**Background**

Solar parks lose yield to dust and bird droppings. Many stand on slopes or roofs where no washing vehicle can drive, and washing them by hand is slow. Cleaning contractors want a six-rotor washing drone that is fed with water from the ground through a hose.

**Goals**

- Wash a band at least 500 mm wide from 1 m above the glass.
- Carry 13 kg of hose and water, with a take-off mass of at most 35 kg.
- Hover for 0.3 h on one charge with that load.
- Show the pilot everything from the horizon to straight down, and warn of obstacles ahead and behind.
- Follow panel rows to within 0.1 m, and know its heading near steel frames.
- Be made ready or stowed by one person without tools.

**Constraints**

- The contractors' pump gives 15 L/min at 150 bar at the drone, and 290 bar at most. The hose ends in an M14 x 1.5 fitting.
- Stowed, the drone stands in a van, within a circle of 1.3 m and 1 m high. In flight it may span 2.7 m.
- It sets down at up to 1 m/s on rough ground.
- It works outdoors in its own spray.
- All drives can be cut at the drone and from outside the rotors, even if the flight computer hangs.
- Volume is 100 a year. Making one should cost no more than 9,000 euros.
- The maker is a small drone firm with its own assembly and electronics benches. Around it are the usual suppliers: composites, castings, machining, plastics, printing, sheet and tube work, circuit boards and finishing.

The designer's answer:

**What a hanging hose asks of six rotors**

At 35 kg each rotor lifts 35 × 9.81 / 6 = 57 N. Steering and gusts need far more, so I ask for 150 N at the peak. In the hardest climb the hose then pulls with 13/35 × 900 N, about 330 N.

The jets push too. At 150 bar water leaves at about 173 m/s, and 0.25 kg/s of it gives 43 N. With the jets level, the craft must lean about 7° against that.

**Propellers between two limits**

Hovering at 35 kg on 30 inch propellers takes about 4,000 W, or 1,200 Wh in 0.3 h. With 24 inch propellers it would take about 5,000 W and 1,500 Wh, more than the 1,421 Wh that a 6 kg pack holds. With 34 inch propellers and the same tip gap the span would be 2,707 mm, just over the limit. I take 30 inch, with the rotors 820 mm from the centre. The tips pass each other with 58 mm between them, and the span is 2,402 mm.

Neighbours turn opposite ways to cancel their torques, so there are two hands of blade.

**Arms that fold down**

Arms that come off would mean opening six power joints every day in a wet machine. Arms that fold sideways do not fit: each reaches 442 mm past its pin, and the next pin is only 432 mm away. So the arms fold down by 100°, and their ends stay about 285 mm above the floor. With the blades folded back along the arms, the craft stands in a circle of about 1.1 m.

The pin lies 25.5 mm under the arm's axis. At full thrust the joint sees 150 N × 388 mm = 58 N m. A stop screw 47 mm above the pin takes this as 1.24 kN, so the latch carries none of it. On the ground a lever with a steel roller holds the arm's weight, and a sprung trigger locks the lever. Two friction washers, squeezed with 3 kN, should give about 6 N m against the arm's 5.5 N m, so that a released arm stays where it is.

**Tubes and centre frame**

The bending is worst where the inner tube leaves its root clamp: 150 N × 654 mm = 98 N m. A 30 x 1.5 mm tube bears that with 108 MPa. I use 7075 there, and 6061 with a 1.2 mm wall beyond the fold, where the stress is 65 MPa.

Carbon tubes would save about 0.6 kg of the 1.4 kg in the arms. The cost aim decides for aluminium, which can be sawn, drilled and pinched directly. Two 2 mm plates, 40 mm apart, sandwich the clamps.

**Motors and blade roots**

Each motor drives its propeller directly. In hover it needs at most 4,000 W / 6 / 314 rad/s = 2.1 N m, and it is rated for 2.5. At 4,800 rpm its 2.8 kW, at 90% efficiency, give 5 N m, which is its peak rating. Two sealed 12 x 24 mm bearings carry the shaft, whose head takes the thrust. The stator and magnets are bought; base, shaft and cap are our own.

At that speed a blade pulls with an estimated 2.8 kN. Its solid root turns on an 8 mm pin through a moulded-in bronze bush: 2,800 / (8 × 8) = 44 MPa. The nylon beside the bush governs: 2,800 / ((34 − 12) × 5.8) = 22 MPa on average, leaving out its thin bosses, and more at the bush's edge. Its fatigue and creep when wet have to be worked out before a spin test.

**Washing beside the hose**

A hose at the centre would hang in the jets, so it hangs from an eye 76 mm to one side. The spray bar lies across the craft and is tilted by 25°, so its three 25° fans lean 12 to 38° away from the hose. At 1 m they cover about 580 mm. A servo swings the bar 90° either way between the legs.

The jets point through the bar's axis, so their recoil puts no torque on the servo. It has mainly the friction of the swivel's seal and bearings to overcome, with 1 N m rated and 3.2 N m at stall; whether that is enough at 150 bar is to be tested. At 290 bar the stainless bar bears about 45 MPa round its swivel port. Beside the nozzle ports only 1.9 mm of wall is left at the flat: 29 × 4.86 / 1.9 = 74 MPa, plus the wedging of the taper threads, which is still to be calculated.

**Legs as springs, battery between them**

A battery on top would mean lifting 6 kg over the canopy. Below, it slides into guides through a rear door, and stands on two cross tubes between the legs.

The legs lean 19° and bend as springs. On rough ground one skid may touch first. With 38.5 kg at 1 m/s, its two legs of an estimated 45 N/mm each then meet 2.3 kN, or 1.14 kN a foot. At the cross tube that is 183 N m, and 440 MPa in an 18 x 2.5 mm tube; a 1.2 mm wall would have to bear 600 MPa. Tube of 6061 would yield, so legs and skids are 7075, which yields near 500 MPa. The skids have a 1.2 mm wall.

**Seeing and steering**

A ball camera tilts from 25° up to 90° down on two sealed gimbal motors. Swinging even 0.1 kg at 25 mm radius to 180°/s in 0.1 s takes 2 mN m of their 20. One radar looks forward and one back. A satellite receiver toward the nose and a second aerial 341 mm behind it give position and heading.

**Current, leads and the cut-off**

Twelve cells at 44.4 V keep the hover current to 90 A; six cells would double it. The peak is 378 A, so the main plugs are rated for 400 A and their leads have 35 mm². A chafed arm lead could burn before the pack's fuse blows, so each arm has an 80 A fuse on the power board, above its 63 A peak.

The arm leads run inside the tubes. Folding stretches them by 25.5 mm × 1.75 rad = 45 mm, and two coils in the inner tube hold 51 mm. Slit bungs keep out water that enters at the fold. Radar leads run inside the legs.

A self-holding relay works the battery's main switch. A stop button on the craft and a relay in the radio both lie in its coil's loop, so neither needs the flight controller's software. The radio takes its supply from the battery's standby contact, through the arming board.

**Processes for a hundred a year**

- Plates are laser cut, with clinch nuts for threads.
- Root clamps, hinges and hubs are milled, so inside corners keep a cutter's radius.
- Pins and shafts are turned and ground, with reliefs under their shoulders.
- The 600 pods start as one extruded section that includes their cooling grooves.
- The 1,200 blades justify moulds. Canopy, cuffs and bay are moulded too, with leaning or drafted walls; the canopy's mould is the hardest to pay off.
- Tees, brackets and guides are printed in PA12, which spares a mould for each.

**Building and opening it**

The circuit boards and the flight controller go on the bottom plate first. The undercarriage is built aside, pressure tested and screwed on. Then come the camera, the top plate with clamps and tubes, the bay and then its harness, the arms with finished pods, the cover plate, the canopy and the propellers. The battery and the bay's door come last. Four screws release a propeller, and six the canopy.

**Check against the brief**

- Washed band: its width is met, about 580 mm against 500. Whether the jets still loosen droppings from 1 m is to be tested, and if not, the nozzles must change.
- Water supply: the M14 x 1.5 port and three 5 L/min nozzles match it. Tightness at 290 bar is to be tested.
- Take-off mass: missed. The budget was 21.8 kg without hose and water, but I estimate 25.5 kg in aluminium with leads, so 38.5 kg with the full 13 kg. At 35 kg only about 9.5 kg of hose and water remain. The craft must lose 3.5 kg and whatever the changes below add; where has to be worked out. That should also cure the hover, which a flight at 35 kg must show.
- Hover: 84% of the pack at 35 kg, but 97% at 38.5 kg. With the full load I count it as missed. The off-centre hose then also brings the most loaded motor to about 2.5 N m, its whole rating.
- Stowed size: met, about 1.1 m across against 1.3 m, and 906 mm high against 1 m. Flight span: met, 2,402 mm against 2.7 m.
- Setting up by one person without tools: missed as long as the folds lack springs and the craft lacks wheels. Levers and thumb screws need no tools, but lifting 25.5 kg and tightening the hose's fitting by hand are to be tested. For transport, the box must hold a slotted foam block for each arm's folded blades, with a hook-and-loop strap that ties it to the tube, and a belt that goes round the six folded arms. Clip-on wheels and a ramp must be added to spare the lift; how far apart the wheels must stand, so that the craft doesn't tip on the ramp, has to be worked out. The fold's friction has only a tenth in hand and must be set on each arm. Each fold needs a spring that carries most of its arm's weight and slackens as the arm goes down, as wet washers may slip; its place and rate have to be worked out.
- Landing: not shown. On one skid alone the legs bear 440 MPa where 7075 yields near 500. On one foot alone the same sum gives 1.75 kN and 670 MPa, so that leg would yield unless the craft's tipping relieves it. How far it does must be calculated, and the legs' tube strengthened if that is too little. Rough ground, the skids' free ends and the printed tees are to be tested.
- Pilot's view: met ahead. To the sides the skids hide a narrow strip of ground, and straight behind it is missed, because the camera pans only 120° either way. A second camera at the tail, clear of the bay's door, must show that, as the battery bay would block a wider pan; the radio needs a second camera port for it. Its bracket, its lens and its lead's way to the radio have to be worked out. Obstacle warning, row following and heading: to be tested.
- Cut-off: met by the circuit if the flight computer hangs. If the radio loses its supply, only the stop button is left, and that lies under the craft, inside the rotors. The radio therefore has its own feed from the battery's standby contact, which gives up to 1 A. The radio needs 4 W / 12 V = 0.33 A of it. A short in that feed would drop the relay, and with it the craft, so the feed has a 0.5 A limiter on the arming board, which leaves 0.5 A for a coil that takes less than 0.1 A. That the relay holds while the limiter acts is to be tested. The radio draws its 4 W as long as the battery is in, so the battery comes out after work.
- Spray: sealed units, bungs and drains serve it; to be tested.
- Cost: not costed, so the 9,000 euros aren't shown. Parts, labour and each craft's share of the moulds must be added up before release. Aluminium tubes and printed fittings serve it.

One more point is open: the pod lamps are sealed in close to the speed controllers' heat. How hot they get has to be worked out, and is to be tested.

The saving in mass, the folds' springs, the wheels with their ramp, the blades' foam blocks and straps, the arms' belt and the tail camera aren't yet in the model that follows, and all of them hold up its release. May the strips beside the skids stay hidden?

design.py (build123d, millimetres) builds the pieces and their assembly, and ends with product, the parts list, where each made piece names the folder of its shop programs. Its other words: bodies: what moves as one, the first standing still; joins: how the copies of a body hold; joints: a tree, each at 0 in the pose drawn; stops: copies that meet at the end of a range; springs: their two ends; cables: drawn only; order: each copy with the way it comes from, and how far; show: about six seconds of the product at work; yearly: how many are made in a year; spec: the ratings, loads, sizes and flows of such a product; drives: what moves each axis; tools: tool points with their payload; balances: it walks, flies, swims or balances. Part 1 of 5:

FILE: design.py
"""Solar panel washing hexacopter: 1640 mm diagonal, 30 inch propellers, arms that fold down, hose-fed spray bar."""

import functools
from math import atan2, cos, degrees, hypot, pi, radians, sin, tan

from build123d import *


# ---------------------------------------------------------------- layout
ARMS = 6
ARM_STEP = 360 / ARMS
ARM_Z = 755  # floor to the arms' axes
FOLD_R = 432  # centre to the pin of a fold
ROTOR_R = 820  # centre to a rotor's axis
TUBE_D, INNER_WALL, OUTER_WALL = 30, 1.5, 1.2
PLATE_T = 2
RIM_BREAK = 0.3  # both edges of the bottom plate's rim are broken, where hands lift the craft
ALLOY, POD_ALLOY, STAINLESS, NYLON, FILLED_NYLON = "aluminium 6061-T6", "aluminium 6063-T6", "stainless steel 303", "PA12", "PA6-GF30"
HARD_ALLOY, HARD_STAINLESS = "aluminium 7075-T6", "stainless steel 420"
PITCH = {2.5: 0.45, 3: 0.5, 4: 0.7, 5: 0.8, 6: 1}  # ISO coarse threads
CLEAR = {2.5: 2.9, 3: 3.4, 4: 4.5, 5: 5.5}  # ISO 273 medium clearance holes
INSERT_L = {3: 4, 4: 6}  # heat-set inserts, one millimetre over their thread
TAPPING_D, TAPPING_PILOT = 2.9, 2.3
TUBE_SEAT, RUNNING = TUBE_D + 0.1, 0.03  # a bored seat for the arm tube; a reamed bore over the pin that turns in it
DOWEL_PRESS = 0.02  # a reamed hole under its m6 dowel
RELIEF_W, RELIEF_DEPTH = 1.1, 0.2  # lets the grinding wheel run out at a shoulder
SLIP = 0.2  # a printed bore over its tube
SLIT = 1.5  # in printed clamps

# ---------------------------------------------------------------- centre frame
ARM_FACE, MID_FACE = 176, 168  # the twelve sides, from the centre
FRAME_GAP = 40  # between the plates
DECK_Z = ARM_Z - FRAME_GAP / 2  # upper face of the bottom plate
BELLY_Z = DECK_Z - PLATE_T
TOP_Z = ARM_Z + FRAME_GAP / 2 + PLATE_T  # upper face of the top plate
EAR_W, EAR_R = 44, 208  # the plates' ears inside the cuffs
TOP_ARM_FACE, TOP_MID_FACE, WELL_R = 168, 146, 78  # top plate and its well
WINDOW_R, WINDOW_SIZE = 110, (30, 44)  # lightening windows in the top plate
KEY_NOTCH = 8  # lets a key reach a leg socket's inner screw
CLAMP_R = (100, 158)  # paired root clamps
CLAMP_T, CLAMP_W, CLAMP_SPLIT, CLAMP_BOLT_Y, BOLT_LOBE = 16, 46, 1, 19, 11
DOWEL_D, DOWEL_L, KEY_L, KEY_HOLE = 3, 8, 10, 3.1  # a dowel holds each half on its plate; a longer one, driven from below, keys the inner tube
CLAMP_DOWEL_Y = 12.5
ROOT_R = 92  # inner end of the inner tube
CUFF_SCREW_R = 197
CLINCH = {3: (4.2, 6.3, 1.5), 4: (5.4, 7.9, 2)}  # self-clinching nuts: hole, outside, height
GROMMET_HOLE, GROMMET_BORE = 42, 35.4
BUTTONS, BUTTON_D = [(-16, 148), (16, 148)], 12  # the arming and the stop button under the tail
NOSE_LEAD_AT, SERVO_LEAD_AT = (0, -147), (30, -146)  # ways for the camera's and the servo's lead
LEAD_HOLE, LEAD_D, LEAD_LIP, LEAD_SQUEEZE = 12, 3, 1.5, 0.5  # a lead's plug passes the hole, and a slit grommet then closes it
RADAR_HOLE, LEAD_SLEEVE = 7, (LEAD_D, 7.4, 6)  # in a leg: a slit sleeve keeps the radar's lead off the hole's edge
LEG_PLUG_L = 4  # shuts that hole in a leg without a radar
BOARD_FACE, BOARD_T, BOARD_LIFT = 60, 2.4, 8  # distribution board
BOARD_POSTS = [(x, y) for x in (-30, 30) for y in (-17, 17)]
BOARD_Z = DECK_Z + BOARD_LIFT
SOCKET_R, XT90_PITCH, XT90_HOLE = 40, 10.9, 3.8  # the XT90 sockets' pins
ARM_FUSE_R, ARM_FUSE_SIZE = 28, (14, 8, 6)  # one lies between the feed's pins and each XT90 socket
FEED_Y, FEED_X, FEED_HOLE = 0, 8, 8.3  # the pins of the battery leads' socket
FEED_D, FEED_PITCH, FEED_THREAD, FEED_SOCKET_L = 36, 1.5, 9, 24  # M36 x 1.5 barrel, tight in the grommet
FEED_PLUG, FEED_FLANGE, FEED_NOSE, FEED_RING = (30, 22), (33, 3), (28, 26, 10), (42, 14)  # diameter and length; the nose also across its key flat
MAIN_LEAD_D = 11  # 35 mm2
AUX_AT, AUX_PITCH, AUX_HOLE = [(-44, -31), (44, -31)], 4.8, 1.6  # the feeds of the flight and the payload regulator leave the board here
SMALL_BOARD_Y, SMALL_BOARD_L, SMALL_BOARD_T, SMALL_POST_X = 118, 34, 1.6, 20  # the arming board lies toward the tail, the fuse board toward the nose
ARMING_BOARD_W, FUSE_BOARD_W = 50, 60
SMALL_POSTS = [(x, y) for y in (SMALL_BOARD_Y, -SMALL_BOARD_Y) for x in (-SMALL_POST_X, SMALL_POST_X)]
XA_PITCH, XA_H, XA_ROW = 2.5, 10, 11  # their locking JST XA sockets: height with the plug; the two rows, from a board's middle
ARMING_SOCKETS = {"pilot": (7, -XA_ROW, 3), "stop": (9.5, XA_ROW, 2), "radio": (-14.5, -XA_ROW, 4), "arm": (-9.5, XA_ROW, 2)}  # first pin, poles
FUSE_SOCKETS = {"regulator": (13.5, XA_ROW, 6), "controller": (-24.5, XA_ROW, 7), "radio": (-3, XA_ROW, 5), "front radar": (-26, -XA_ROW, 4), "rear radar": (-12, -XA_ROW, 4), "camera": (2, -XA_ROW, 5), "servo": (21, -XA_ROW, 3)}  # one pin-out to each number of poles
CARRIER_LIFT, CARRIER_SIZE = 20, (72, 52)  # flight controller's plate
CARRIER_Z = BOARD_Z + BOARD_T + CARRIER_LIFT
PAD_SIZE, CONTROLLER_SIZE = (48, 44, 3), (50, 46, 16)
PORT_PLACES, PORT_SIZE = (-15, -5, 5, 15), (2, 8, 4.5)  # keyed sockets along each side of the controller
COVER_LIFT, COVER_SIZE = 14, (150, 150)  # slotted avionics cover
COVER_POSTS = [(x, y) for x in (-62, 62) for y in (-62, 62)]
COVER_Z = TOP_Z + COVER_LIFT
COVER_SLOTS, COVER_SLOT = (-58, -44, 44, 58), (80, 8)
RADIO_Y, RADIO_SIZE = 22, (47, 40, 16)
REGULATOR_Y, REGULATOR_SIZE = -30, (47, 34, 24)  # the payload's
FLIGHT_SUPPLY_Y, FLIGHT_SUPPLY_SIZE = -61, (47, 24, 16)  # the flight controller's regulator
HEADING_Y, HEADING_SIZE = 58, (47, 24, 16)  # the heading aerial's receiver
UNIT_EAR_X, UNIT_EAR_T = 28, 2  # all four have a screw ear at each end

# canopy: walls that lean in under a dome with a raised bonnet
GASKET_T, GASKET_GAP, GASKET_SIZE, GASKET_AT = 2, 1.4, (4, 52), 32  # splash strips; the gaps between them drain and cool
CANOPY_WALL, CANOPY_H, CANOPY_TAPER, CANOPY_LEAD = 2.5, 122, 0.91, 8  # the top of the walls lies CANOPY_LEAD nearer the nose
CANOPY_ROWS = [(-180, 62, 66, 3.5), (-150, 91, 73, 3), (-115, 107, 86, 2), (-70, 116, 100, 0.8), (-20, 116, 110, 0.2), (30, 111, 113, -0.3), (80, 99, 107, -0.3), (130, 81, 93, -0.3), (180, 57, 72, -0.3)]  # y, crown, half width of the bonnet, depth of its middle crease
CANOPY_FALL = 0.0012  # the dome drops by this times x squared
BONNET_STEP, BONNET_BEVEL, BONNET_RIDGE, CREASE_W = 4, 4, 3, 9
BROW_AT, BROW_SLOPE, BROW_FALL = (-175, 52), 62, 0.0018  # a bevel over the nose: y and z of its foot; it drops by BROW_FALL times x squared
GROOVE_W, GROOVE_DEPTH, GROOVE_FLOOR = (9, 13), (8.5, 5), 3.6  # a screw groove up each long side: at its foot, at its head
CANOPY_SCREW_R, CANOPY_PAD_D = 163.5, 8
WALL_FILLET, ROOF_FILLET, STEP_FILLET = 2, 1.5, 3  # inside the canopy: from wall to wall, from wall to roof, and at the bonnet's steps
LEAD_NOTCH = (4, 5)  # over a cuff, for an aerial's lead

# cuffs
CUFF_ROWS = [(-11, 55, 51, 5), (38, 54, 50, 5), (50, 52.5, 48.8, 7.5), (62, 49, 46, 11), (74, 44, 42, 14), (86, 40, 39, 16), (98, 37.2, 36.8, 17), (110, 35.5, 35.5, 17.5)]  # x from the arm face, width, height, corner
CUFF_WALLS = (2.95, 2.45)  # round the plates' ears, and at the tube
CUFF_MOUTH = Plane(origin=(0.4, 0, -FRAME_GAP / 2), z_dir=(1, 0, tan(radians(13))))  # it leans in with the canopy's wall
CUFF_SEAT = 25.2  # the top face's height at the screw
MAST_D, MAST_H, MAST_ARM = 10, 112, 4
PUCK_D, PUCK_H = 42, 14
STUB_D, STUB_H, STUB_ARM = 16, 54, 2
STUD_L, MAST_SOCKET = 8, 9.5  # M4 studs
AERIAL_CLAMPS = {0: 304, 3: 344}  # arm: place along it
AERIAL_Z, AERIAL_D, AERIAL_SEAT = 29, 9, 20  # its base lies across the tube
WHIP_AT, WHIP_KNUCKLE, WHIP_D, WHIP_L, WHIP_RISES = (23, -44), 10, 6, 124, (0, 12)  # the whip is folded back over its base
AERIAL_CLAMP_T, AERIAL_WALL, AERIAL_EAR_Z = 12, 4.5, -38

# ---------------------------------------------------------------- fold joint (x along the arm, from its pin)
SLEEVE_D, SLEEVE_END, SLEEVE_FILLET = 35, 62, 6.5
FLANGE_T, FLANGE_W, FLANGE_TOP, FLANGE_CORNER, CABLE_BORE = 12, 36, 19, 8, 25
KEEL_Z, LUG_W, LUG_Z, LUG_START = -18, 16, -29.5, 34
PINCH_X, PINCH_Z, PINCH_SLIT, SLIT_END = 48, -23.5, 3, 22
KEY_X, CABLE_MOUTH = 17, 1  # a screw from the keel keys each half to its tube; the cable bore's mouth is chamfered
PIN_Z, PIN_D, PIN_HEAD, PIN_THREAD = -25.5, 8, (12, 2.5), (5, 10)
PIN_KEY, PIN_PILOT, PIN_PLAY = (4, 3), (4.1, 4.5), 0.1  # hexagon socket and the hole it is broached from: size, depth
KNUCKLE_R, KNUCKLE_FLAT, KNUCKLE_W, TONGUE_W = 7, 6.2, 28, 13
FRICTION_D, FRICTION_T = 13, 1  # a friction washer fills the fork on each side of the tongue: 6 N m against 5.5 of the arm's weight, so that an arm which is let go stays
PIN_SHORT, PIN_SPRING = 0.5, (5.3, 11, 1.2, 1.4)  # the pin ends short; its screw is set to 3 kN on a DIN 6796 spring washer, and locked: bore, outside, thickness, height as fitted
FORK_W, FORK_CORNER = TONGUE_W + 2 * FRICTION_T, 3.2
FOLD_ANGLE, HEEL_L, HEEL_T = 100, FLANGE_T, 3
STOP_Z, STOP_D, STOP_GAP = 21.5, 6, 0.3  # the spread arm butts on a screw, which is set until the roller is snug, and locked
RIB_W, RIB_TOP, LIP_L, LIP_T, LIP_BEVEL = 12, 23, 3.5, 3, 1
LEVER_AT, LEVER_LUG_R, LATCH_PIN_D = (-6, 29), 6, 4
ROLLER_AT, ROLLER_D, ROLLER_CHAMFER = (22, 28), 8, 0.3
HORN_NOSE, HORN_ROOT, HORN_UNDERCUT, HORN_BACK = 4, 3.2, 15, 45  # radii and slopes
HORN_OVER = 6  # the roller has passed the horn's nose by this angle: a load on the arm draws a shut lever tight
LEVER_W, LEVER_GAP, LEVER_KNEE, LEVER_END, LEVER_NOSE = 20, 13, 32, 87, (95, 26)  # its nose shrouds the trigger, and a finger lifts it there
LEVER_TOP, LEVER_TIP_TOP, LEVER_FOOT = 38, 34, 23
CEILING, NOSE_CEILING, NOSE_START = 35.3, 31.5, 35  # inside the lever
LEVER_WINDOW = (43, 28.5, 22, 5)  # x, z, length, width
THUMB_WINDOW, THUMB_W = (39, 57), 10  # in the lever's back, and the trigger's pad in it
LEVER_ANGLE = 92.5
TRIGGER_AT, TRIGGER_PIN_D, TRIGGER_W, TRIGGER_ANGLE = (64.5, 27.5), 3, 12.4, 20  # its pin lies over the hook, so that a pull can't turn it open
TRIGGER_TAIL = [(56, NOSE_CEILING), (56, 37), (43.5, 38), (43.5, 33), (61, 24.8)]
TRIGGER_HOOK = [(65.8, 24), (65.8, 19.6), (63.5, 19.6), (63.5, 19), (65.7, 15.6), (69, 15.6), (71, 18), (80, 18), (83.5, 21)]
TRIGGER_TOE, TRIGGER_BACK = 18, [(80.5, 25), (79.5, 22.5), (69.8, 22.5), (69.8, 29), (66.5, 30.6), (62.5, 31), (60.5, NOSE_CEILING)]  # the toe, this far from the pin, ends the stroke on the lever's ceiling
SPRING_X, SPRING_D, SPRING_WIRE, SPRING_COILS, SPRING_FREE, SPRING_SEATS = 74.5, 7, 0.8, 5, 15.5, (20.5, 32.5)  # 10 N as fitted, 22 N unhooked
SLACK_AT, SLACK_R, SLACK_PITCH, SLACK_TURNS = 180, 9, 50, 2  # the leads lie coiled in the inner tube: 51 mm to spare, and the fold takes 45
ARM_LEADS = [(-3, -2, 4.5), (3, -2, 4.5), (0, 3, 2.5)]  # two of 4 mm2 and the CAN lead: y, z, diameter
BUNG_L, BUNG_LIP, BUNG_SQUEEZE = 12, 1.5, 1.2  # soft slit bungs, drawn at their free size, close round them, and keep what enters at the fold from the canopy and the pod
BUNG_X, FOLD_DRAIN_X = 22, -28  # the outer tube's bung; the inner tube drains through the slit of its hinge half
FOLD_SLEEVE = (13, 120)  # a braided sleeve round the leads, tied at that bung and sliding in the inner tube: diameter, reach inward

# ---------------------------------------------------------------- pod (x along the arm, from the rotor's axis)
POD_L, POD_W, POD_RING_D, POD_SHOULDER, POD_TOP = 80, 54, 38, 14, 40
POD_BORE, TUBE_END = 26, 8  # the tube stops at a shoulder
POD_GROOVES, POD_GROOVE = (20, 26, 32), (1, 3)  # cooling grooves: heights; depth, width
POCKET_FLOOR, POCKET_CORNER, POCKETS = 19.5, 5.5, [(0, 72, 38), (-6, 24, 48)]  # x, length, width
NEST_FLOOR, NEST_PLAY = 17, 0.1  # a nest in the pocket's floor places the controller
LEAD_SLOT_X, LEAD_SLOT = 25.5, (21, 24)  # passes the controller's plug
POD_PINCH_X, POD_SLIT_END, POD_THREAD = (-31, -13), 0, 7.5
POD_KEY_X = 2  # a screw from the side keys the pod to its tube
POD_NOTCH = (12, 28)  # parts the pinch lug from the lens screw's boss
POD_DRAIN_D, POD_DRAIN_X, POD_DRAIN_Z = 3, 24, 37  # one drain is lowest with the arm spread, the one in the outer end with it folded
MOTOR_SCREWS = [(x, y) for x in (-24, 24) for y in (-22.5, 22.5)]
GUIDE_PINS, GUIDE_PIN_L = [(11, -22), (11, 22)], 24  # in the motor base: they key the stator, and enter the pod before the phase plugs meet their sockets
ESC_X, ESC_SIZE = -10.5, (48, 30, 16)
CAN_D, CAN_Z, CAN_X, CAN_WALL = 35, 37, (-77, -45.5), 2  # capacitor cover
CAN_FLANGE, CAN_SCREWS = (3, 52, 20), [(-22, 27), (22, 27)]
BANK_D, BANK_X = 30, (-74, -46)  # the controller's capacitor bank
NECK_NOTCH, NECK_PLAY = (16, 24.5), 0.3  # the bank's neck drops into this notch of the pod's inner wall: width, floor
LENS_ROWS = [(0, 18), (8, 17), (11, 14), (11, 9), (14, 8)]  # length, radius
LENS_WALL, LENS_SPIGOT, LENS_TAB, LENS_SCREW_Z = 2, (25.4, 4), (14, -34), -24
LENS_RIB_X, LENS_RIB_T, LENS_RIB_Y = 6, 1.4, (-30, -15.5)  # a gusset up each side of the tab
SEAL_ID, SEAL_CORD, SEAL_SEAT, SEAL_LEDGE = 25, 1.5, (27.8, 2), 27
LAMP_D, LAMP_T = 25, 1.6

# motor (z from the pod's top face)
MOTOR_D, BASE_T, BASE_BEVEL = 88, 4, 2.5
BOSS_D, BOSS_H, STATOR_SEAT_D = 30, 31, 34
BEARING_BORE, BEARING_D, BEARING_W, BEARING_RACE = 12, 24, 6, 15.8  # 6901-2RS
JOURNAL_SLIP, BEARING_PRESS, BEARING_SLIDE = 0.01, 0.01, 0.02  # the shaft slips through the inner rings; the lower outer ring is tight, and the upper one slides
BEARING_SPACER, SHAFT_SHORT = (12.1, 15, 12), 0.3  # the shaft ends short, so that its screw clamps both inner rings and the spacer between them
BEARING_Z, BEARING_SHOULDER_D = (7, 25), 21
PHASES, PHASE_HOLE, PHASE_LEAD_D, PHASE_LIP = [(-26.5, y) for y in (-10, 0, 10)], 6.5, 4.5, 1  # each of the stator's tails passes a grommet, which lets its plug float
BULLET_D, BULLET_L, BULLET_NOSE, BULLET_SLEEVE = 4, 9, 1, 6.5  # 4 mm bullet plugs, which enter the controller as the motor goes on
BASE_VENTS, BASE_VENT_D = [(x, y) for x in (-12, 0, 12) for y in (-34, 34)], 8
STATOR_D, STATOR_H, STATOR_Z, SLOTS, POLES, COIL_END = 81, 20, 8, 36, 42, 2.5
AIR_GAP, MAGNET_T, RING_Z = 0.4, 1.6, (4.6, 32.5)
YOKE_BORE = STATOR_D + 2 * (AIR_GAP + MAGNET_T)
WAVE_D, WAVE_BORE, WAVE_T, WAVE_H = 23.6, 19.6, 0.3, 1  # lifts the upper outer ring: 30 N of preload, the way the thrust pulls
CAP_FOOT, CAP_RIM, CAP_CONE, CAP_TOP, CAP_SEAT_D, CAP_SPIGOT = 31.8, 34.5, 37, 39, 34, 28.5
SHAFT_SEAT_D, SHAFT_HEAD, SHAFT_PRESS, SHAFT_THREAD = 15, (18, 2), 0.04, (5, 11)
END_WASHER = (5.3, 15, 1)  # ISO 7093 M5

# propeller (z from the rotor cap's top face)
PROP_D, PIVOT_X = 762, 33
HUB_W, HUB_T, HUB_PLATE_T, HUB_END, HUB_CORNER, HUB_BORE = 26, 6.5, 3, 44, 10, 10
HUB_RECESS = (SHAFT_HEAD[0] + 0.05, SHAFT_HEAD[1] + 0.5)  # centres it on the shaft
HUB_SCREWS = [(x, y) for x in (-8.5, 8.5) for y in (-8.5, 8.5)]
ROOT_RADIUS, ROOT_WEB, ROOT_BOSS, ROOT_T = 17, 5.8, (19.6, 19), 8  # solid, with a boss on each face: a blade pulls 2.8 kN at 4800 rpm
BLADE_BUSH = (PIN_D + 0.02, 12, ROOT_T)  # moulded in
BLADE_WASHER, BLADE_SPRING, BLADE_LIFT = (PIN_D + 0.2, 24, 1), (11, 15, 3.2), 0.2  # a wave spring lifts the blade against the plate, for its friction
BLADE_SPRING_SEAT = (BLADE_SPRING[1] + 0.3, BLADE_SPRING[2] - BLADE_LIFT)
ROOT_PLAY, GATE_FLAT = 0.5, 0.6  # between the root and the hub's block; a flat on the root's back sinks the gate's stub further
HUB_BLOCK, BLADE_FOLD = PIVOT_X - ROOT_RADIUS - ROOT_PLAY, 92.3  # half length of the block, and the angle at which it stops a blade
HUB_H = HUB_T + BLADE_LIFT + ROOT_T + 2 * BLADE_WASHER[2]
BLADE_ROWS = [(12, -16, 16, 0, 5.5), (21, -16, 16, 0, 5.5), (31, -16.5, 21, 8, 5.5), (44, -17.5, 35, 15, 5.2), (60, -19, 42, 18, 4.8), (84, -20, 41, 17.5, 4.4), (130, -20, 37, 15, 4.2), (200, -18, 29, 11.5, 3.6), (280, -14, 21, 9, 2.8), (336, -11, 15, 7.5, 2.2), (PROP_D // 2 - PIVOT_X, -8, 12, 7.5, 2)]  # from the pivot: leading edge, trailing edge, pitch angle, thickness
BLADE_EDGE = 0.8
ROOT_FLAT, ROOT_L, ROOT_TIP, ROOT_DRAFT = 13, 28, (16, 4), 1.5  # beyond the hub the root sinks into the shank: width and thickness at its end
CLOCKWISE = (1, 3, 5)

# ---------------------------------------------------------------- landing gear (s along a leg, from the skid's axis)
LEG_D, LEG_WALL, SKID_WALL, LEG_Y, LEG_SPLAY = 18, 2.5, 1.2, 80, 19
SKID_X, SKID_L = 375, 720
SKID_SLEEVE_D, SKID_SLEEVE_L, SKID_SLEEVE_END, SKID_SLEEVE_BORE = 35, 180, 6, LEG_D - 0.6
SKID_Z = SKID_SLEEVE_D / 2
LEG_FOOT, LEG_L = 11, 736
LEG_TOP = (BELLY_Z - SKID_Z) / cos(radians(LEG_SPLAY))  # where the leg's axis meets the bottom plate
LEG_TOP_X = SKID_X - LEG_TOP * sin(radians(LEG_SPLAY))
LEG_SOCKET_D, LEG_SOCKET_AF, LEG_SOCKET_L, LEG_FLANGE_T, LEG_EAR_R = 25, 23, 40, 12, 5.5
LEG_SOCKET_FLOOR = LEG_TOP - LEG_FOOT - LEG_L
LEG_SCREWS, LEG_POST = [(0, -17), (0, 17)], (-18, 0)  # on the plate, x outward
LEG_RELIEF = (8.5, 3)  # a step that clears a canopy nut: from, depth
LEG_BOLT_DOWN, LEG_LEAD_BORE, LEG_SEAT_D, LEG_POST_THREAD = 29, 10, LEG_D + 0.05, 9.5
TEE_WALL, TEE_L, TEE_AF = 3.5, 32, 23
SKID_TEE_REACH, SKID_TEE_BOLT = 36, 25
CROSS_D, CROSS_WALL, CROSS_Z, CROSS_GAP = 16, 1.5, 483, 14  # the cross tube ends CROSS_GAP short of the leg's axis
CROSS_S = (CROSS_Z - SKID_Z) / cos(radians(LEG_SPLAY))
CROSS_X = SKID_X - CROSS_S * sin(radians(LEG_SPLAY))
BRACE_TEE_REACH, BRACE_TEE_BOLT = 42, 32
PANEL_S, PANEL_SIZE, PANEL_OFF, PANEL_CLAMP_STEP = 324, (188, 56), 19, 18
LEG_CLAMP_T, PANEL_POST_W, CLAMP_EAR = 9, 12, (9, 16)  # pinch ears: length, width
RADAR_S, RADAR_SIZE, RADAR_OUT, RADAR_OFF = 425, (46, 62, 26), 9, 22  # RADAR_OFF: leg's axis to the radar's back
RADAR_SCREWS, RADAR_PAD_T, RADAR_CLAMP_L = [(16, 23), (-16, -25)], 4, 24
RADAR_LEAD_S, RADAR_PLUG = 452, (5.5, 13, 4)  # the lead leaves the leg here; its plug: diameter, length, depth in the radar
RAIL_X, RAIL_Z, RAIL_L = 76, 464, 186
RAIL_PLUG = (10, 3)  # shank, head
CROSS_CLAMP_W, BAY_BOLT_OFF, CROSS_CLAMP_END = 24, 15, 22  # the bay's bolt passes beside the cross tube, which is pinched and not drilled

# ---------------------------------------------------------------- battery bay
BAY_W, BAY_L, BAY_H, BAY_FRONT, BAY_Z = 177, 272, 183, -133, 494  # width and height at its front
BAY_WALL, BAY_CORNER, BAY_EDGE, BAY_DRAFT = 2.8, 8, 7, 0.6
BAY_FLARE = BAY_L * tan(radians(BAY_DRAFT))  # each wall stands this much further out at the rim
BAY_RIM, BAY_EAR, BAY_EAR_W = 2, 9, 16  # a flange widens the gasket's seat
BAY_PANELS, BAY_PANEL_Y, BAY_PANEL_DEPTH, BAY_PANEL_SLOPE = [(17, 79), (107, 166)], (27, 261), 1.3, 40  # sunk side panels: from and to
BAY_MARK_Z, BAY_SLOT_Y, BAY_SLOT, BAY_DIMPLES = 91, 247, (30, 6), (166, 209)  # a blind slot and two dimples between them
BAY_VENTS, BAY_VENT, BAY_VENT_SLANT = [(-32, 152), (-32, 100), (-32, 64), (32, 30), (32, 96), (32, 152)], (48, 7), -22
BAY_DRAINS, DRAIN_D = [(x, y) for x in (-74, 0, 74) for y in (-124, 122)] + [(0, 0)], 4
BAY_LEAD_HOLE, BAY_SERVO_AT = 44, (73, -110)  # the feed plug passes the roof; the servo's lead runs down beside the battery
DOOR_T, DOOR_INSET, DOOR_WALL, DOOR_EAR_T = 15, 12, 2, 4
DOOR_SPIGOT, DOOR_GASKET_T, DOOR_GAP = (0.4, 6), 3, 2  # spigot: play, length; the screws' washers set the gap
BATTERY_SIZE, BATTERY_Y, BATTERY_PLAY = (124, 250, 132), 7, (0.5, 1)  # play at each side, and above
BATTERY_HEAD, HEAD_Y = (100, 30, 26), 58  # holds the protection board, the switch and the socket; its front face
HANDLE_SIZE, HANDLE_WINDOW = (100, 12, 40), (84, 26)
GUIDE_T, GUIDE_LIP, GUIDE_BAR = 2.2, 10, 14  # a channel at each side guides the battery, holds it down and stops it
GUIDE_THROAT, GUIDE_MOUTH, GUIDE_FLARE, GUIDE_EDGE = 98, 126, 15, 0.8  # from throat to mouth its web flares and its lips run out to an edge
GUIDE_FOOT, NUT_FLOOR, NUT_PLAY = (4.5, 14, 13), 4, 0.3  # its feet trap nuts: reach past the bolt, width, height
BAFFLE_SIZE, BAFFLE_LIFT, BAFFLE_BOSS = (142, 162, 1), 5, (6.4, 11)  # behind the vents: air passes round it, water drains before it
BAFFLE_SCREWS = [(x, z) for x in (-67.5, 67.5) for z in (-50, 50)]
PLUG_SIZE, PLUG_IN, PLUG_FLANGE, PLUG_PIN = (44, 36, 18), 14, (68, 3, 14), (8, 10)  # flange: width, thickness, place from the back
PLUG_FLOAT, PLUG_PLAY, PLUG_SCREW_X, BRIDGE_T, BRIDGE_PAD = 2, 0.3, 29, 9, 5
BATTERY_Z = BAY_Z + BAY_WALL + GUIDE_T
PLUG_Y = HEAD_Y + PLUG_IN - PLUG_SIZE[1]  # the back of the battery plug
PLUG_Z = BATTERY_Z + BATTERY_SIZE[2] + BATTERY_HEAD[2] / 2
DOOR_PAD_SIZE, DOOR_RIBS, DOOR_RIB_T = (90, 40, 8), (-36, -7, 7, 36), 3

# ---------------------------------------------------------------- camera (from the ball's centre)
CAMERA_Y, CAMERA_Z = -236, 655
BALL_R, BALL_WALL, BALL_SIDE = 30, 2, 22
BARREL_D, BARREL_END, WINDOW_D, WINDOW_T = 28, 34, 22, 2
GIMBAL_D, GIMBAL_H, GIMBAL_FOOT, GIMBAL_SCREW, GIMBAL_BORE = 28, 16, 3, 8, 5  # gimbal motor; two M2.5 and a slip ring socket in each face
TILT_X = 13.5  # the tilt rotor's face
YOKE_T, YOKE_D, YOKE_TOP, GIMBAL_GRIP = 4, 36, 37, 2
YOKE_W, YOKE_BEND, YOKE_GROOVE = 22, 10, 2  # a groove inside it takes the leads from socket to socket
SHELL_LIP = (1.2, 2)  # inside the seam, which is sealed: thickness, length
MODULE_SIZE, MODULE_LENS = (19, 14, 19), (14, 21)
SHELL_SCREWS = [(16, -15), (16, 15)]  # y, z
CAMERA_PLATE, DAMPER_AT, DAMPER_H, DAMPER_NECK = 58, 21, 10, 6
CAMERA_PLATE_Z = YOKE_TOP + GIMBAL_H
BRACKET_Z, BRACKET_T = CAMERA_PLATE_Z + PLATE_T + DAMPER_H, 2
RISER_W, RISER_Y, RISER_DROP = 36, (-204, -170), 33
BRACKET_FOOT_Y, BRACKET_FOOT_T, BRACKET_SCREWS = -134, 9, [(-13, -151), (13, -151)]
CHANNEL_W = 10  # for the camera's lead

# ---------------------------------------------------------------- spray unit under the bay
WALL_AT, WALL_T = 55, 8  # the bar lies across the craft between two walls, so that its jets sweep fore and aft between the legs
SPRAY_TILT = 25  # it rises from the swivel to the servo, so that the whole of each fan leans away from the hose
SWIVEL_DROP, SWIVEL_SEAT_W, SERVO_WALL_H = 15, 46, 30  # the swivel's seat is bent in from the foot of a wall under the left rail
BEAM_Y, BEAM_H, RAIL_RING_L, WALL_FOOT = 52, 12, 16, (42, -35)
SERVO_CASE, SERVO_EARS, SERVO_EAR_T, SERVO_AX = (40.4, 20), 54.5, 2.5, 10.1  # standard servo
SERVO_UP, SERVO_DOWN, SERVO_COLLAR = 10, 26.7, (13, 1.6)
SPLINE_D, SPLINE_ROOT, SPLINE_TEETH, SPLINE_H, SPLINE_PLAY = 5.9, 5.4, 25, 3.8, 0.04  # 25T servo spline
SERVO_HOLES = [(SERVO_AX - SERVO_CASE[0] / 2 + x, y) for x in (-24.75, 24.75) for y in (-5, 5)]
SERVO_AT = -WALL_AT - WALL_T / 2 - SERVO_EAR_T
BAR_D, BAR_L, BAR_BORE, BAR_FLAT = 25, 86, 6, 10.5
ADAPTER_AT = SERVO_AT + SERVO_UP + SERVO_COLLAR[1] + 0.3  # it is screwed on the spline, and its hexagon slides in the bar
ADAPTER_HUB, ADAPTER_HEX, ADAPTER_SEAT, BAR_FLOAT = (12, 5), (8, 9), 5.5, 2  # diameter or across flats, and length; the bar may lie BAR_FLOAT either way
BAR_AT = ADAPTER_AT + ADAPTER_HUB[1] + BAR_FLOAT
BAR_SOCKET, BAR_PILOT, BAR_NECK, BAR_PLUG = (8.1, 9), (8.2, 11), (14, 10), 17.5  # hexagon socket, and the hole it is broached from; neck; solid end
G18, G18_PITCH, G18_CORE, G18_L = 9.728, 0.907, 8.8, 6  # the swivel's G1/8 port
RP18_CORE, RP18_FULL = 8.6, 7.5  # the nozzles' Rp1/8 ports to ISO 7-1, which asks 7.4 of full thread
NOZZLE_STEM, NOZZLE_IN = 8, 6.5  # their R1/8 tapers go in this far at most, with pipe sealant; they are drawn parallel
STEM_SEAL = (10, 14, 1)  # DIN 7603 copper ring under the swivel's parallel G1/8 stem
NOZZLES_AT, NOZZLE_AF, NOZZLE_L, FAN_SKEW = (22, 44, 66), 14, 20, 10  # the fans lie along the bar, skewed so that they pass each other
SWIVEL_D, SWIVEL_L, SWIVEL_BORE, SWIVEL_FLANGE, SWIVEL_SCREW_X = 18, 42, 6, (42, 22, 3), 16
INLET_D, INLET_PITCH, INLET_L = 14, 1.5, 12  # M14 x 1.5 port for the pressure hose
HOSE_EYE, HOSE_EYE_D, HOSE_LUG_W = (38, -44), 10, 24  # y, and z from the rails

UP = (Align.CENTER, Align.CENTER, Align.MIN)
DOWN = (Align.CENTER, Align.CENTER, Align.MAX)
X, Y, Z = Vector(1, 0, 0), Vector(0, 1, 0), Vector(0, 0, 1)


# ================================================================ features used throughout
def polar(r, angle, across=0):
    """The point at radius r and that angle, moved across the radius."""
    a = radians(angle)
    return (r * cos(a) - across * sin(a), r * sin(a) + across * cos(a))


def rod(at, along, d, length, mode=Mode.ADD):
    """From a point, or from each of a list of points."""
    with Locations(*[Plane(origin=point, z_dir=along) for point in (at if isinstance(at, list) else [at])]):
        Cylinder(d / 2, length, align=UP, mode=mode)


def hole(at, along, d, depth):
    rod(at, along, d, depth, Mode.SUBTRACT)


def block(xs, ys, zs, mode=Mode.ADD):
    with Locations(tuple(sum(span) / 2 for span in (xs, ys, zs))):
        Box(*(abs(b - a) for a, b in (xs, ys, zs)), mode=mode)


def at_height(points, z):
    return [(x, y, z) for x, y in points]


def about(width):
    return (-width / 2, width / 2)


def tapped(at, along, d, depth):
    """A blind thread, drilled three pitches deeper."""
    hole(at, along, d, depth)
    hole(at, along, d - PITCH[d], depth + 3 * PITCH[d])


def insert_seat(at, along, d, depth):
    """The seat of a heat-set insert, with room for the screw's tip."""
    hole(at, along, d + 1, INSERT_L[d])
    hole(at, along, d + 0.4, depth)


def lead_in(at, along, d, size=0.5):
    with Locations(Plane(origin=at, z_dir=along)):
        Cone(d / 2 + size, d / 2, size, align=UP, mode=Mode.SUBTRACT)


def half_section(points):
    """A sketch of (radius, z) points, to be revolved about z."""
    with BuildSketch(Plane.XZ) as section:
        Polygon(*points, align=None)
    return section.sketch


def sharp_edges(part):
    """Where two faces meet at more than 10 degrees."""
    normals = {}
    for face in part.faces():
        for edge in face.edges():
            normals.setdefault(edge, []).append(face.normal_at(edge.position_at(0.5)))
    return part.edges().filter_by(lambda edge: normals[edge][0].get_angle(normals[edge][-1]) > 10)


def twelve_sides(arm_face, mid_face):
    """Corners of a plan with one side square to each arm and one between."""
    half = (mid_face - arm_face * cos(radians(ARM_STEP / 2))) / sin(radians(ARM_STEP / 2))
    return [polar(arm_face, ARM_STEP * k, side * half) for k in range(ARMS) for side in (-1, 1)]


def per_arm(r, across=0, turn=0):
    return [polar(r, ARM_STEP * k + turn, across) for k in range(ARMS)]


def holes_at(places, d):
    with Locations(*places):
        Circle(d / 2, mode=Mode.SUBTRACT)


def tube(d, wall, length, cross_holes=()):
    """A tube along z from 0; cross_holes: (z, direction, diameter, through both walls)."""
    with BuildPart() as part:
        with BuildSketch():
            Circle(d / 2)
            Circle(d / 2 - wall, mode=Mode.SUBTRACT)
        extrude(amount=length)
        for z, along, size, both in cross_holes:
            hole(Z * z - along * d / 2, along, size, d if both else d / 2)
    return part.part


def grinding_relief(shoulder, d):
    """Under a shoulder at that height, on a shaft along z."""
    add(Pos(0, 0, shoulder - RELIEF_W) * tube(d + 2, 1 + RELIEF_DEPTH, RELIEF_W), mode=Mode.SUBTRACT)


def hex_sketch(z, across_flats):
    with BuildSketch(Plane.XY.offset(z)) as sketch:
        RegularPolygon(across_flats / 2, 6, major_radius=False)
    return sketch.sketch


def pinch_ears(start, bore, width, flip=1):
    """Slit ears on a printed ring whose axis is z, toward -x, for a tapping screw along y; the bore is cut after them."""
    length, across = CLAMP_EAR
    tip = -bore / 2 - TEE_WALL - length
    block((tip, 0), about(across), (start, start + width))
    block((tip, 0), about(SLIT), (start, start + width), Mode.SUBTRACT)
    seat = Vector(tip + length / 2, -flip * across / 2, start + width / 2)
    hole(seat, Y * flip, TAPPING_PILOT, across)
    hole(seat, Y * flip, CLEAR[3], across / 2)


def pinch_screw(bore, z=0, flip=1):
    """Where the tapping screw of pinch_ears sits."""
    length, across = CLAMP_EAR
    return Location(Plane(origin=(-bore / 2 - TEE_WALL - length / 2, -flip * across / 2, z), z_dir=Y * -flip))


# ================================================================ centre frame
ROOT_BOLTS = [p for r in CLAMP_R for side in (-1, 1) for p in per_arm(r, side * CLAMP_BOLT_Y)]
CANOPY_SCREWS = per_arm(CANOPY_SCREW_R, turn=ARM_STEP / 2)
LEGS = [(1, -1), (1, 1), (-1, 1), (-1, -1)]  # the side and the end that each leg stands at
LEG_AXES = [(sx * LEG_TOP_X, sy * LEG_Y) for sx, sy in LEGS]
LEG_PLATE_SCREWS = [(sx * (LEG_TOP_X + x), sy * LEG_Y + y) for sx, sy in LEGS for x, y in LEG_SCREWS]
LEG_POSTS = [(sx * (LEG_TOP_X + LEG_POST[0]), sy * LEG_Y) for sx, sy in LEGS]
UNIT_SCREWS = [(side * UNIT_EAR_X, y) for y in (RADIO_Y, REGULATOR_Y, HEADING_Y, FLIGHT_SUPPLY_Y) for side in (-1, 1)]
LOWER_DOWELS, UPPER_DOWELS = ([p for r in CLAMP_R for p in per_arm(r, side * CLAMP_DOWEL_Y)] for side in (1, -1))
ROOT_KEYS = per_arm(CLAMP_R[0])


def frame_plan(arm_face, mid_face):
    with BuildSketch() as plan:
        Polygon(*twelve_sides(arm_face, mid_face), align=None)
        with PolarLocations(EAR_R - EAR_W, ARMS):
            RectangleRounded(2 * EAR_W, EAR_W, 4)
        with Locations(*ROOT_BOLTS):
            Circle(BOLT_LOBE / 2)
        holes_at(ROOT_BOLTS + LEG_POSTS, CLEAR[4])
    return plan.sketch


def make_bottom_plate():
    with BuildPart() as plate:
        with BuildSketch():
            add(frame_plan(ARM_FACE, MID_FACE))
            holes_at(CANOPY_SCREWS + BOARD_POSTS + SMALL_POSTS, CLINCH[3][0])
            holes_at(LOWER_DOWELS, DOWEL_D - DOWEL_PRESS)
            holes_at(ROOT_KEYS, KEY_HOLE)
            holes_at(BRACKET_SCREWS, CLEAR[3])
            holes_at(LEG_PLATE_SCREWS, CLEAR[4])
            holes_at(LEG_AXES, LEG_LEAD_BORE)
            holes_at([(0, FEED_Y)], GROMMET_HOLE)
            holes_at(BUTTONS, BUTTON_D + 0.2)
            holes_at([NOSE_LEAD_AT, SERVO_LEAD_AT], LEAD_HOLE)
        extrude(amount=PLATE_T)
    return plate.part


def make_top_plate():
    with BuildPart() as plate:
        with BuildSketch():
            add(frame_plan(TOP_ARM_FACE, TOP_MID_FACE))
            RegularPolygon(WELL_R, 2 * ARMS, major_radius=False, rotation=ARM_STEP / 4, mode=Mode.SUBTRACT)
            with PolarLocations(WINDOW_R, ARMS, ARM_STEP / 2):
                RectangleRounded(*WINDOW_SIZE, 8, mode=Mode.SUBTRACT)
            holes_at(per_arm(CUFF_SCREW_R), CLINCH[4][0])
            holes_at(COVER_POSTS, CLINCH[3][0])
            holes_at(UPPER_DOWELS, DOWEL_D - DOWEL_PRESS)
            for sx, sy in LEGS:
                screw, out = Vector(sx * LEG_TOP_X, sy * (LEG_Y + LEG_SCREWS[0][1])), polar(KEY_NOTCH, ARM_STEP / 2)
                SlotCenterPoint(screw + (sx * out[0], sy * out[1]), screw, KEY_NOTCH, mode=Mode.SUBTRACT)
        extrude(amount=PLATE_T)
    return plate.part


def make_cover_plate():
    with BuildPart() as plate:
        with BuildSketch():
            RectangleRounded(*COVER_SIZE, 14)
            with Locations(*[(x, 0) for x in COVER_SLOTS]):
                SlotOverall(*COVER_SLOT, rotation=90, mode=Mode.SUBTRACT)
            holes_at(COVER_POSTS, CLEAR[3])
            holes_at(UNIT_SCREWS, CLINCH[3][0])
        extrude(amount=PLATE_T)
    return plate.part


def make_carrier_plate():
    with BuildPart() as plate:
        with BuildSketch():
            RectangleRounded(*CARRIER_SIZE, 6)
            holes_at(BOARD_POSTS, CLEAR[3])
        extrude(amount=PLATE_T)
    return plate.part


def make_power_board():
    with BuildPart() as board:
        with BuildSketch():
            Polygon(*twelve_sides(BOARD_FACE, BOARD_FACE), align=None)
            holes_at(BOARD_POSTS, 3.2)
            holes_at([(x, FEED_Y) for x in about(2 * FEED_X)], FEED_HOLE)
            holes_at([pin for across in about(XT90_PITCH) for pin in per_arm(SOCKET_R, across)], XT90_HOLE)
            holes_at([(x + pin, y) for x, y in AUX_AT for pin in about(AUX_PITCH)], AUX_HOLE)
        extrude(amount=BOARD_T)
    return board.part


def small_board(width):
    with BuildPart() as board:
        with BuildSketch():
            Rectangle(width, SMALL_BOARD_L)
            holes_at([(x, 0) for x in about(2 * SMALL_POST_X)], 3.2)
        extrude(amount=SMALL_BOARD_T)
    return board.part


def make_arming_board():
    return small_board(ARMING_BOARD_W)


def make_fuse_board():
    return small_board(FUSE_BOARD_W)


def make_root_clamp():
    """One half of a tube clamp: the tube's axis is z, the plate lies at -y."""
    with BuildPart() as clamp:
        with BuildSketch():
            with Locations((0, -(FRAME_GAP + CLAMP_SPLIT) / 4)):
                RectangleRounded(CLAMP_W, (FRAME_GAP - CLAMP_SPLIT) / 2, 1)
            Circle(TUBE_SEAT / 2, mode=Mode.SUBTRACT)
        extrude(amount=CLAMP_T / 2, both=True)
        for side in (-1, 1):
            lead_in((0, 0, side * CLAMP_T / 2), Z * -side, TUBE_SEAT)
        hole([(x, -FRAME_GAP / 2, 0) for x in about(2 * CLAMP_BOLT_Y)], Y, CLEAR[4], FRAME_GAP / 2)
        hole((0, -FRAME_GAP / 2, 0), Y, DOWEL_D - DOWEL_PRESS, FRAME_GAP / 2)
        hole((CLAMP_DOWEL_Y, -FRAME_GAP / 2, 0), Y, DOWEL_D - DOWEL_PRESS, DOWEL_L - 1)
    return clamp.part


INNER_TUBE_L = FOLD_R - FLANGE_T - ROOT_R
OUTER_TUBE_L = ROTOR_R + TUBE_END - FOLD_R - FLANGE_T
INNER_TUBE_HOLES = [(r - ROOT_R, -X, KEY_HOLE, False) for r in (CLAMP_R[0], FOLD_R + FOLD_DRAIN_X, FOLD_R - KEY_X)]
OUTER_TUBE_HOLES = [(KEY_X - FLANGE_T, -X, KEY_HOLE, False), (OUTER_TUBE_L - TUBE_END + POD_KEY_X, Y, KEY_HOLE, False)]


def make_inner_tube():
    return tube(TUBE_D, INNER_WALL, INNER_TUBE_L, INNER_TUBE_HOLES)


def make_outer_tube():
    return tube(TUBE_D, OUTER_WALL, OUTER_TUBE_L, OUTER_TUBE_HOLES)


def cuff_body(hollow):
    """The cuff as a solid, or its room."""
    sections = []
    for row, (x, width, height, corner) in enumerate(CUFF_ROWS):
        wall = hollow * (CUFF_WALLS[0] + (CUFF_WALLS[1] - CUFF_WALLS[0]) * max(0, row - 1) / (len(CUFF_ROWS) - 2))
        with BuildSketch(Plane.YZ.offset(x)) as section:
            RectangleRounded(width - 2 * wall, height - 2 * wall, corner - wall)
        sections.append(section.sketch)
    with BuildPart() as body:
        loft(sections[:2])
        loft(sections[1:])
    return body.part


def make_cuff():
    """The fairing from the plates' ears to the tube; x from the canopy's arm face."""
    with BuildPart() as cuff:
        add(cuff_body(False))
        add(cuff_body(True), mode=Mode.SUBTRACT)
        split(bisect_by=CUFF_MOUTH)
        hole((CUFF_SCREW_R - ARM_FACE, 0, 0), Z, CLEAR[4], FRAME_GAP)
    return cuff.part


def canopy_walls(inset):
    """The twelve leaning walls and their grooves as a solid; z from the bottom plate's upper face."""
    foot = twelve_sides(ARM_FACE - inset, MID_FACE - inset)
    head = twelve_sides(ARM_FACE * CANOPY_TAPER - inset, MID_FACE * CANOPY_TAPER - inset)
    with BuildPart() as walls:
        with BuildSketch(Plane.XY.offset(GASKET_GAP)):
            Polygon(*foot, align=None)
        with BuildSketch(Plane.XY.offset(CANOPY_H)):
            Polygon(*[(x, y - CANOPY_LEAD) for x, y in head], align=None)
        loft(ruled=True)
        for k in range(ARMS):
            angle = ARM_STEP * (k + 0.5)
            faces = (MID_FACE, MID_FACE * CANOPY_TAPER - CANOPY_LEAD * sin(radians(angle)))
            for z, face, width, depth in zip((GASKET_GAP if inset else GROOVE_FLOOR, CANOPY_H), faces, GROOVE_W, GROOVE_DEPTH):
                with BuildSketch(Plane.XY.offset(z).rotated((0, 0, angle))):
                    with Locations((face, 0)):
                        RectangleRounded(2 * (depth + inset), width + 2 * inset, 1.5 + inset)
            loft(ruled=True, mode=Mode.SUBTRACT)
    return walls.part


def canopy_dome(inset):
    """All that lies under the roof: two shoulders, and between two steps a bonnet, whose ridge is creased toward the nose. Inside, crease and steps are rounded."""
    reach, lip = ARM_FACE + 14, CREASE_W / 2 + (CANOPY_WALL if inset else 0)
    with BuildPart() as dome:
        for y, crown, half, crease in CANOPY_ROWS:
            def roof(x, ridge=0, step=0):
                return (x, crown - inset - BONNET_RIDGE + ridge - step - CANOPY_FALL * x * x)

            foot = half + BONNET_BEVEL
            with BuildSketch(Plane.XZ.offset(-y)) as section:
                with BuildLine():
                    bonnet = ThreePointArc(roof(lip, BONNET_RIDGE), roof(half / 2, BONNET_RIDGE / 4), roof(half))
                    if inset:
                        Spline(roof(0, BONNET_RIDGE - crease), bonnet @ 0, tangents=[X, bonnet % 0])
                    else:
                        Line(roof(0, BONNET_RIDGE - crease), bonnet @ 0)
                    Line(roof(half), roof(foot, step=BONNET_STEP))
                    ThreePointArc(*[roof(x, step=BONNET_STEP) for x in (foot, (foot + reach) / 2, reach)])
                    Polyline(roof(reach, step=BONNET_STEP), (reach, -10), (0, -10))
                    mirror(about=Plane.YZ)
                make_face()
                if inset:
                    fillet(section.vertices().filter_by(lambda v: half - 1 < abs(v.X) < foot + 1), STEP_FILLET)
        loft()
    return dome.part

def canopy_brow(inset):
    """What the bevel over the nose takes away."""
    (y, z), half = BROW_AT, ARM_FACE / 2
    foot = z - inset / cos(radians(BROW_SLOPE))
    rim = [(x, foot - BROW_FALL * x * x) for x in (-half, 0, half)]
    with BuildPart() as brow:
        with BuildSketch(Plane.XZ.offset(-y)):
            with BuildLine():
                ThreePointArc(*rim)
                Polyline(rim[0], (-half, CANOPY_H), (half, CANOPY_H), rim[-1])
            make_face()
        extrude(amount=CANOPY_H, dir=(0, *polar(1, BROW_SLOPE)))
    return brow.part


@functools.cache
def canopy_body(inset):
    """The canopy as a solid, or its room, whose corners are rounded."""
    with BuildPart() as body:
        add(canopy_walls(inset))
        add(canopy_dome(1.1 * inset), mode=Mode.INTERSECT)
        add(canopy_brow(inset), mode=Mode.SUBTRACT)
        if inset:
            corners = sharp_edges(body.part).filter_by_position(Axis.Z, GROOVE_FLOOR, CANOPY_H)
            fillet(corners.filter_by(lambda edge: edge.bounding_box().min.Z < GROOVE_FLOOR), WALL_FILLET)
            fillet(sharp_edges(body.part).filter_by_position(Axis.Z, GROOVE_FLOOR, CANOPY_H), ROOF_FILLET)
    return body.part


def canopy_notches():
    """Where the cuffs pass the walls, with a way for a lead over those that carry an aerial."""
    half, top = CUFF_ROWS[0][1] / 2 + 0.3, FRAME_GAP / 2 + CUFF_ROWS[0][2] / 2 + 0.3
    cuff, lead = [(half + 0.6, GASKET_GAP), (half, top)], [(LEAD_NOTCH[0] / 2 + 0.1, top), (LEAD_NOTCH[0] / 2, top + LEAD_NOTCH[1])]
    with BuildPart() as notches:
        for k in range(ARMS):
            side = cuff + lead if k in (*AERIAL_CLAMPS, STUB_ARM, MAST_ARM) else cuff
            with BuildSketch(Plane.YZ.rotated((0, 0, ARM_STEP * k)).offset(ARM_FACE)):
                Polygon(*side, *[(-y, z) for y, z in side[::-1]], align=None)
            extrude(amount=16, both=True)
    return notches.part


def make_canopy():
    with BuildPart() as canopy:
        add(canopy_body(0))
        add([canopy_body(CANOPY_WALL), canopy_notches()], mode=Mode.SUBTRACT)
        rod(at_height(CANOPY_SCREWS, 0), Z, CANOPY_PAD_D, GASKET_GAP)  # they seat on the plate once the gaskets are squeezed
        hole(at_height(CANOPY_SCREWS, 0), Z, CLEAR[3], GROOVE_FLOOR)
    return canopy.part


def make_canopy_gasket():
    with BuildPart() as gasket:
        with BuildSketch():
            RectangleRounded(*GASKET_SIZE, 1)
        extrude(amount=GASKET_T)
    return gasket.part


def make_controller_pad():
    with BuildPart() as pad:
        with BuildSketch():
            RectangleRounded(*PAD_SIZE[:2], 3)
        extrude(amount=PAD_SIZE[2])
    return pad.part


def make_mast():
    """An M4 hole in each end."""
    with BuildPart() as mast:
        Cylinder(MAST_D / 2, MAST_H, align=UP)
        tapped((0, 0, 0), Z, 4, MAST_SOCKET)
        tapped((0, 0, MAST_H), -Z, 4, MAST_SOCKET)
    return mast.part


def make_aerial_clamp():
    """The tube's axis is z; the aerial's base lies along y, at +x."""
    with BuildPart() as clamp:
        Cylinder(TUBE_D / 2 + AERIAL_WALL, AERIAL_CLAMP_T)
        block((TUBE_D / 2, AERIAL_Z), about(AERIAL_SEAT), about(AERIAL_CLAMP_T))
        rod((AERIAL_Z, -AERIAL_SEAT / 2, 0), Y, AERIAL_D + 6, AERIAL_SEAT)
        block((AERIAL_EAR_Z, -TUBE_D / 2), about(CLAMP_EAR[1]), about(AERIAL_CLAMP_T))
        pinch_ears(-AERIAL_CLAMP_T / 2, TUBE_D, AERIAL_CLAMP_T)
        block((AERIAL_EAR_Z, 0), about(SLIT), about(AERIAL_CLAMP_T), Mode.SUBTRACT)
        Cylinder(TUBE_D / 2, AERIAL_CLAMP_T, mode=Mode.SUBTRACT)
        hole((AERIAL_Z, -AERIAL_SEAT / 2, 0), Y, AERIAL_D + SLIP, AERIAL_SEAT)
    return clamp.part


# ================================================================ fold joint
def sleeve_section(rib):
    """Across the arm: the sleeve with its pinch lug, and on the outer half the latch rib."""
    with BuildSketch(Plane.YZ.offset(FLANGE_T if rib else -FLANGE_T)) as section:
        Circle(SLEEVE_D / 2)
        with Locations((0, LUG_Z / 2)):
            Rectangle(LUG_W, -LUG_Z)
        if rib:
            with Locations((0, RIB_TOP / 2)):
                Rectangle(RIB_W, RIB_TOP)
        fillet(section.vertices().filter_by(lambda v: abs(hypot(v.X, v.Y) - SLEEVE_D / 2) < 0.01 and abs(v.X) < LUG_W), SLEEVE_FILLET)
    return section.sketch


def flange_section(lug_top):
    with BuildSketch(Plane.YZ) as section:
        with Locations((0, (FLANGE_TOP + KEEL_Z) / 2)):
            Rectangle(FLANGE_W, FLANGE_TOP - KEEL_Z)
        fillet(section.vertices().group_by(Axis.Y)[-1], FLANGE_CORNER)
        fillet(section.vertices().group_by(Axis.Y)[0], 3)
        with Locations((0, lug_top / 2)):
            Rectangle(RIB_W, lug_top)
        fillet(section.vertices().filter_by(lambda v: abs(v.Y - FLANGE_TOP) < 0.01 and abs(v.X) < RIB_W / 2 + 0.01), FORK_CORNER)
    return section.sketch


def sleeve_cuts(way):
    """Keel, bores, slit, pinch screw and key screw of a hinge half that reaches along x that way."""
    block((way * FLANGE_T, way * LUG_START), about(FLANGE_W), (KEEL_Z, 2 * LUG_Z), Mode.SUBTRACT)
    hole((0, 0, 0), X * way, CABLE_BORE, SLEEVE_END)
    hole((way * FLANGE_T, 0, 0), X * way, TUBE_SEAT, SLEEVE_END - FLANGE_T)
    lead_in((way * SLEEVE_END, 0, 0), X * -way, TUBE_SEAT)
    block((way * SLIT_END, way * SLEEVE_END), about(PINCH_SLIT), (0, LUG_Z), Mode.SUBTRACT)
    hole((way * SLIT_END, 0, 0), -Z, PINCH_SLIT, -LUG_Z)
    hole((way * PINCH_X, 0, PINCH_Z), -Y, CLEAR[4], LUG_W)
    hole((way * PINCH_X, 0, PINCH_Z), Y, 4, LUG_W)
    hole((way * KEY_X, 0, KEEL_Z), Z, 3, -KEEL_Z)
    lead_in((-STOP_GAP if way < 0 else 0, 0, 0), X * way, CABLE_BORE, CABLE_MOUTH)


def knuckle_profile(way):
    """From the side: the knuckle of the half that reaches along x that way. The fork's heel stops the folded arm."""
    with BuildSketch(Plane.XZ) as profile:
        with Locations((0, PIN_Z)):
            Circle(KNUCKLE_R)
            if way < 0:
                stop = KEEL_Z - PIN_Z
                heel = [polar(stop, 90 - FOLD_ANGLE, t) for t in (0, -HEEL_L)]
                Polygon((0, 0), (-FLANGE_T, -KNUCKLE_R), (heel[1][0] - HEEL_T, heel[1][1]), heel[1], heel[0], polar(KNUCKLE_R, 15), align=None)
            with Locations((0, KNUCKLE_FLAT + KNUCKLE_R)):
                Rectangle(4 * KNUCKLE_R, 2 * KNUCKLE_R, mode=Mode.SUBTRACT)
        with Locations((way * FLANGE_T / 2, (PIN_Z - KNUCKLE_R + KEEL_Z) / 2)):
            Rectangle(FLANGE_T, KEEL_Z - PIN_Z + KNUCKLE_R)
    return profile.sketch


def make_inner_hinge():
    """The fixed half: fork below, the lever's lug above."""
    with BuildPart() as hinge:
        extrude(sleeve_section(False), FLANGE_T - SLEEVE_END)
        extrude(flange_section(LEVER_AT[1]), -FLANGE_T)
        rod((LEVER_AT[0], -RIB_W / 2, LEVER_AT[1]), Y, 2 * LEVER_LUG_R, RIB_W)
        extrude(knuckle_profile(-1), KNUCKLE_W / 2, both=True)
        with BuildSketch(Plane.YZ):
            with Locations((0, KEEL_Z + FORK_CORNER - 15)):
                RectangleRounded(FORK_W, 30, FORK_CORNER)
        extrude(amount=FLANGE_T, both=True, mode=Mode.SUBTRACT)
        sleeve_cuts(-1)
        block((-STOP_GAP, 0), about(FLANGE_W), (PIN_Z + KNUCKLE_FLAT, CEILING), Mode.SUBTRACT)
        hole((-FLANGE_T, 0, STOP_Z), X, STOP_D, FLANGE_T)
        hole((0, -FLANGE_W / 2, PIN_Z), Y, PIN_D, FLANGE_W)
        hole((LEVER_AT[0], -RIB_W / 2, LEVER_AT[1]), Y, LATCH_PIN_D + RUNNING, RIB_W)
    return hinge.part


def horn_profile():
    """From the side: a round nose that the roller has just passed, undercut down to the rib, and the lip at the rib's end."""
    nose = Vector(ROLLER_AT) + polar(HORN_NOSE + ROLLER_D / 2 + 0.02, 180 - HORN_OVER)
    apex = nose + polar(HORN_NOSE / cos(radians((HORN_BACK + HORN_UNDERCUT) / 2)), (HORN_BACK - HORN_UNDERCUT) / 2)
    root = (apex.X - (apex.Y - RIB_TOP) * tan(radians(HORN_UNDERCUT)), RIB_TOP)
    crest = (apex.X - (CEILING - apex.Y) * tan(radians(HORN_BACK)), CEILING)
    end, under = SLEEVE_END + LIP_L, RIB_TOP - LIP_T
    with BuildSketch(Plane.XZ) as horn:
        Polygon((0, FLANGE_TOP), (SLEEVE_END, FLANGE_TOP), (SLEEVE_END, under), (end, under), (end, RIB_TOP - LIP_BEVEL), (end - LIP_BEVEL, RIB_TOP), root, (apex.X, apex.Y), crest, (0, CEILING), align=None)
        fillet(horn.vertices().sort_by_distance(apex)[0], HORN_NOSE)
        fillet(horn.vertices().sort_by_distance(root)[0], HORN_ROOT)
    return horn.sketch


def make_outer_hinge():
    """The moving half: tongue below; above, the horn that the roller bears on and the lip that the trigger hooks under."""
    with BuildPart() as hinge:
        extrude(sleeve_section(True), SLEEVE_END - FLANGE_T)
        extrude(flange_section(RIB_TOP), FLANGE_T)
        extrude(horn_profile(), RIB_W / 2, both=True)
        extrude(knuckle_profile(1), TONGUE_W / 2, both=True)
        sleeve_cuts(1)
        hole((0, -FLANGE_W / 2, PIN_Z), Y, PIN_D + RUNNING, FLANGE_W)
    return hinge.part
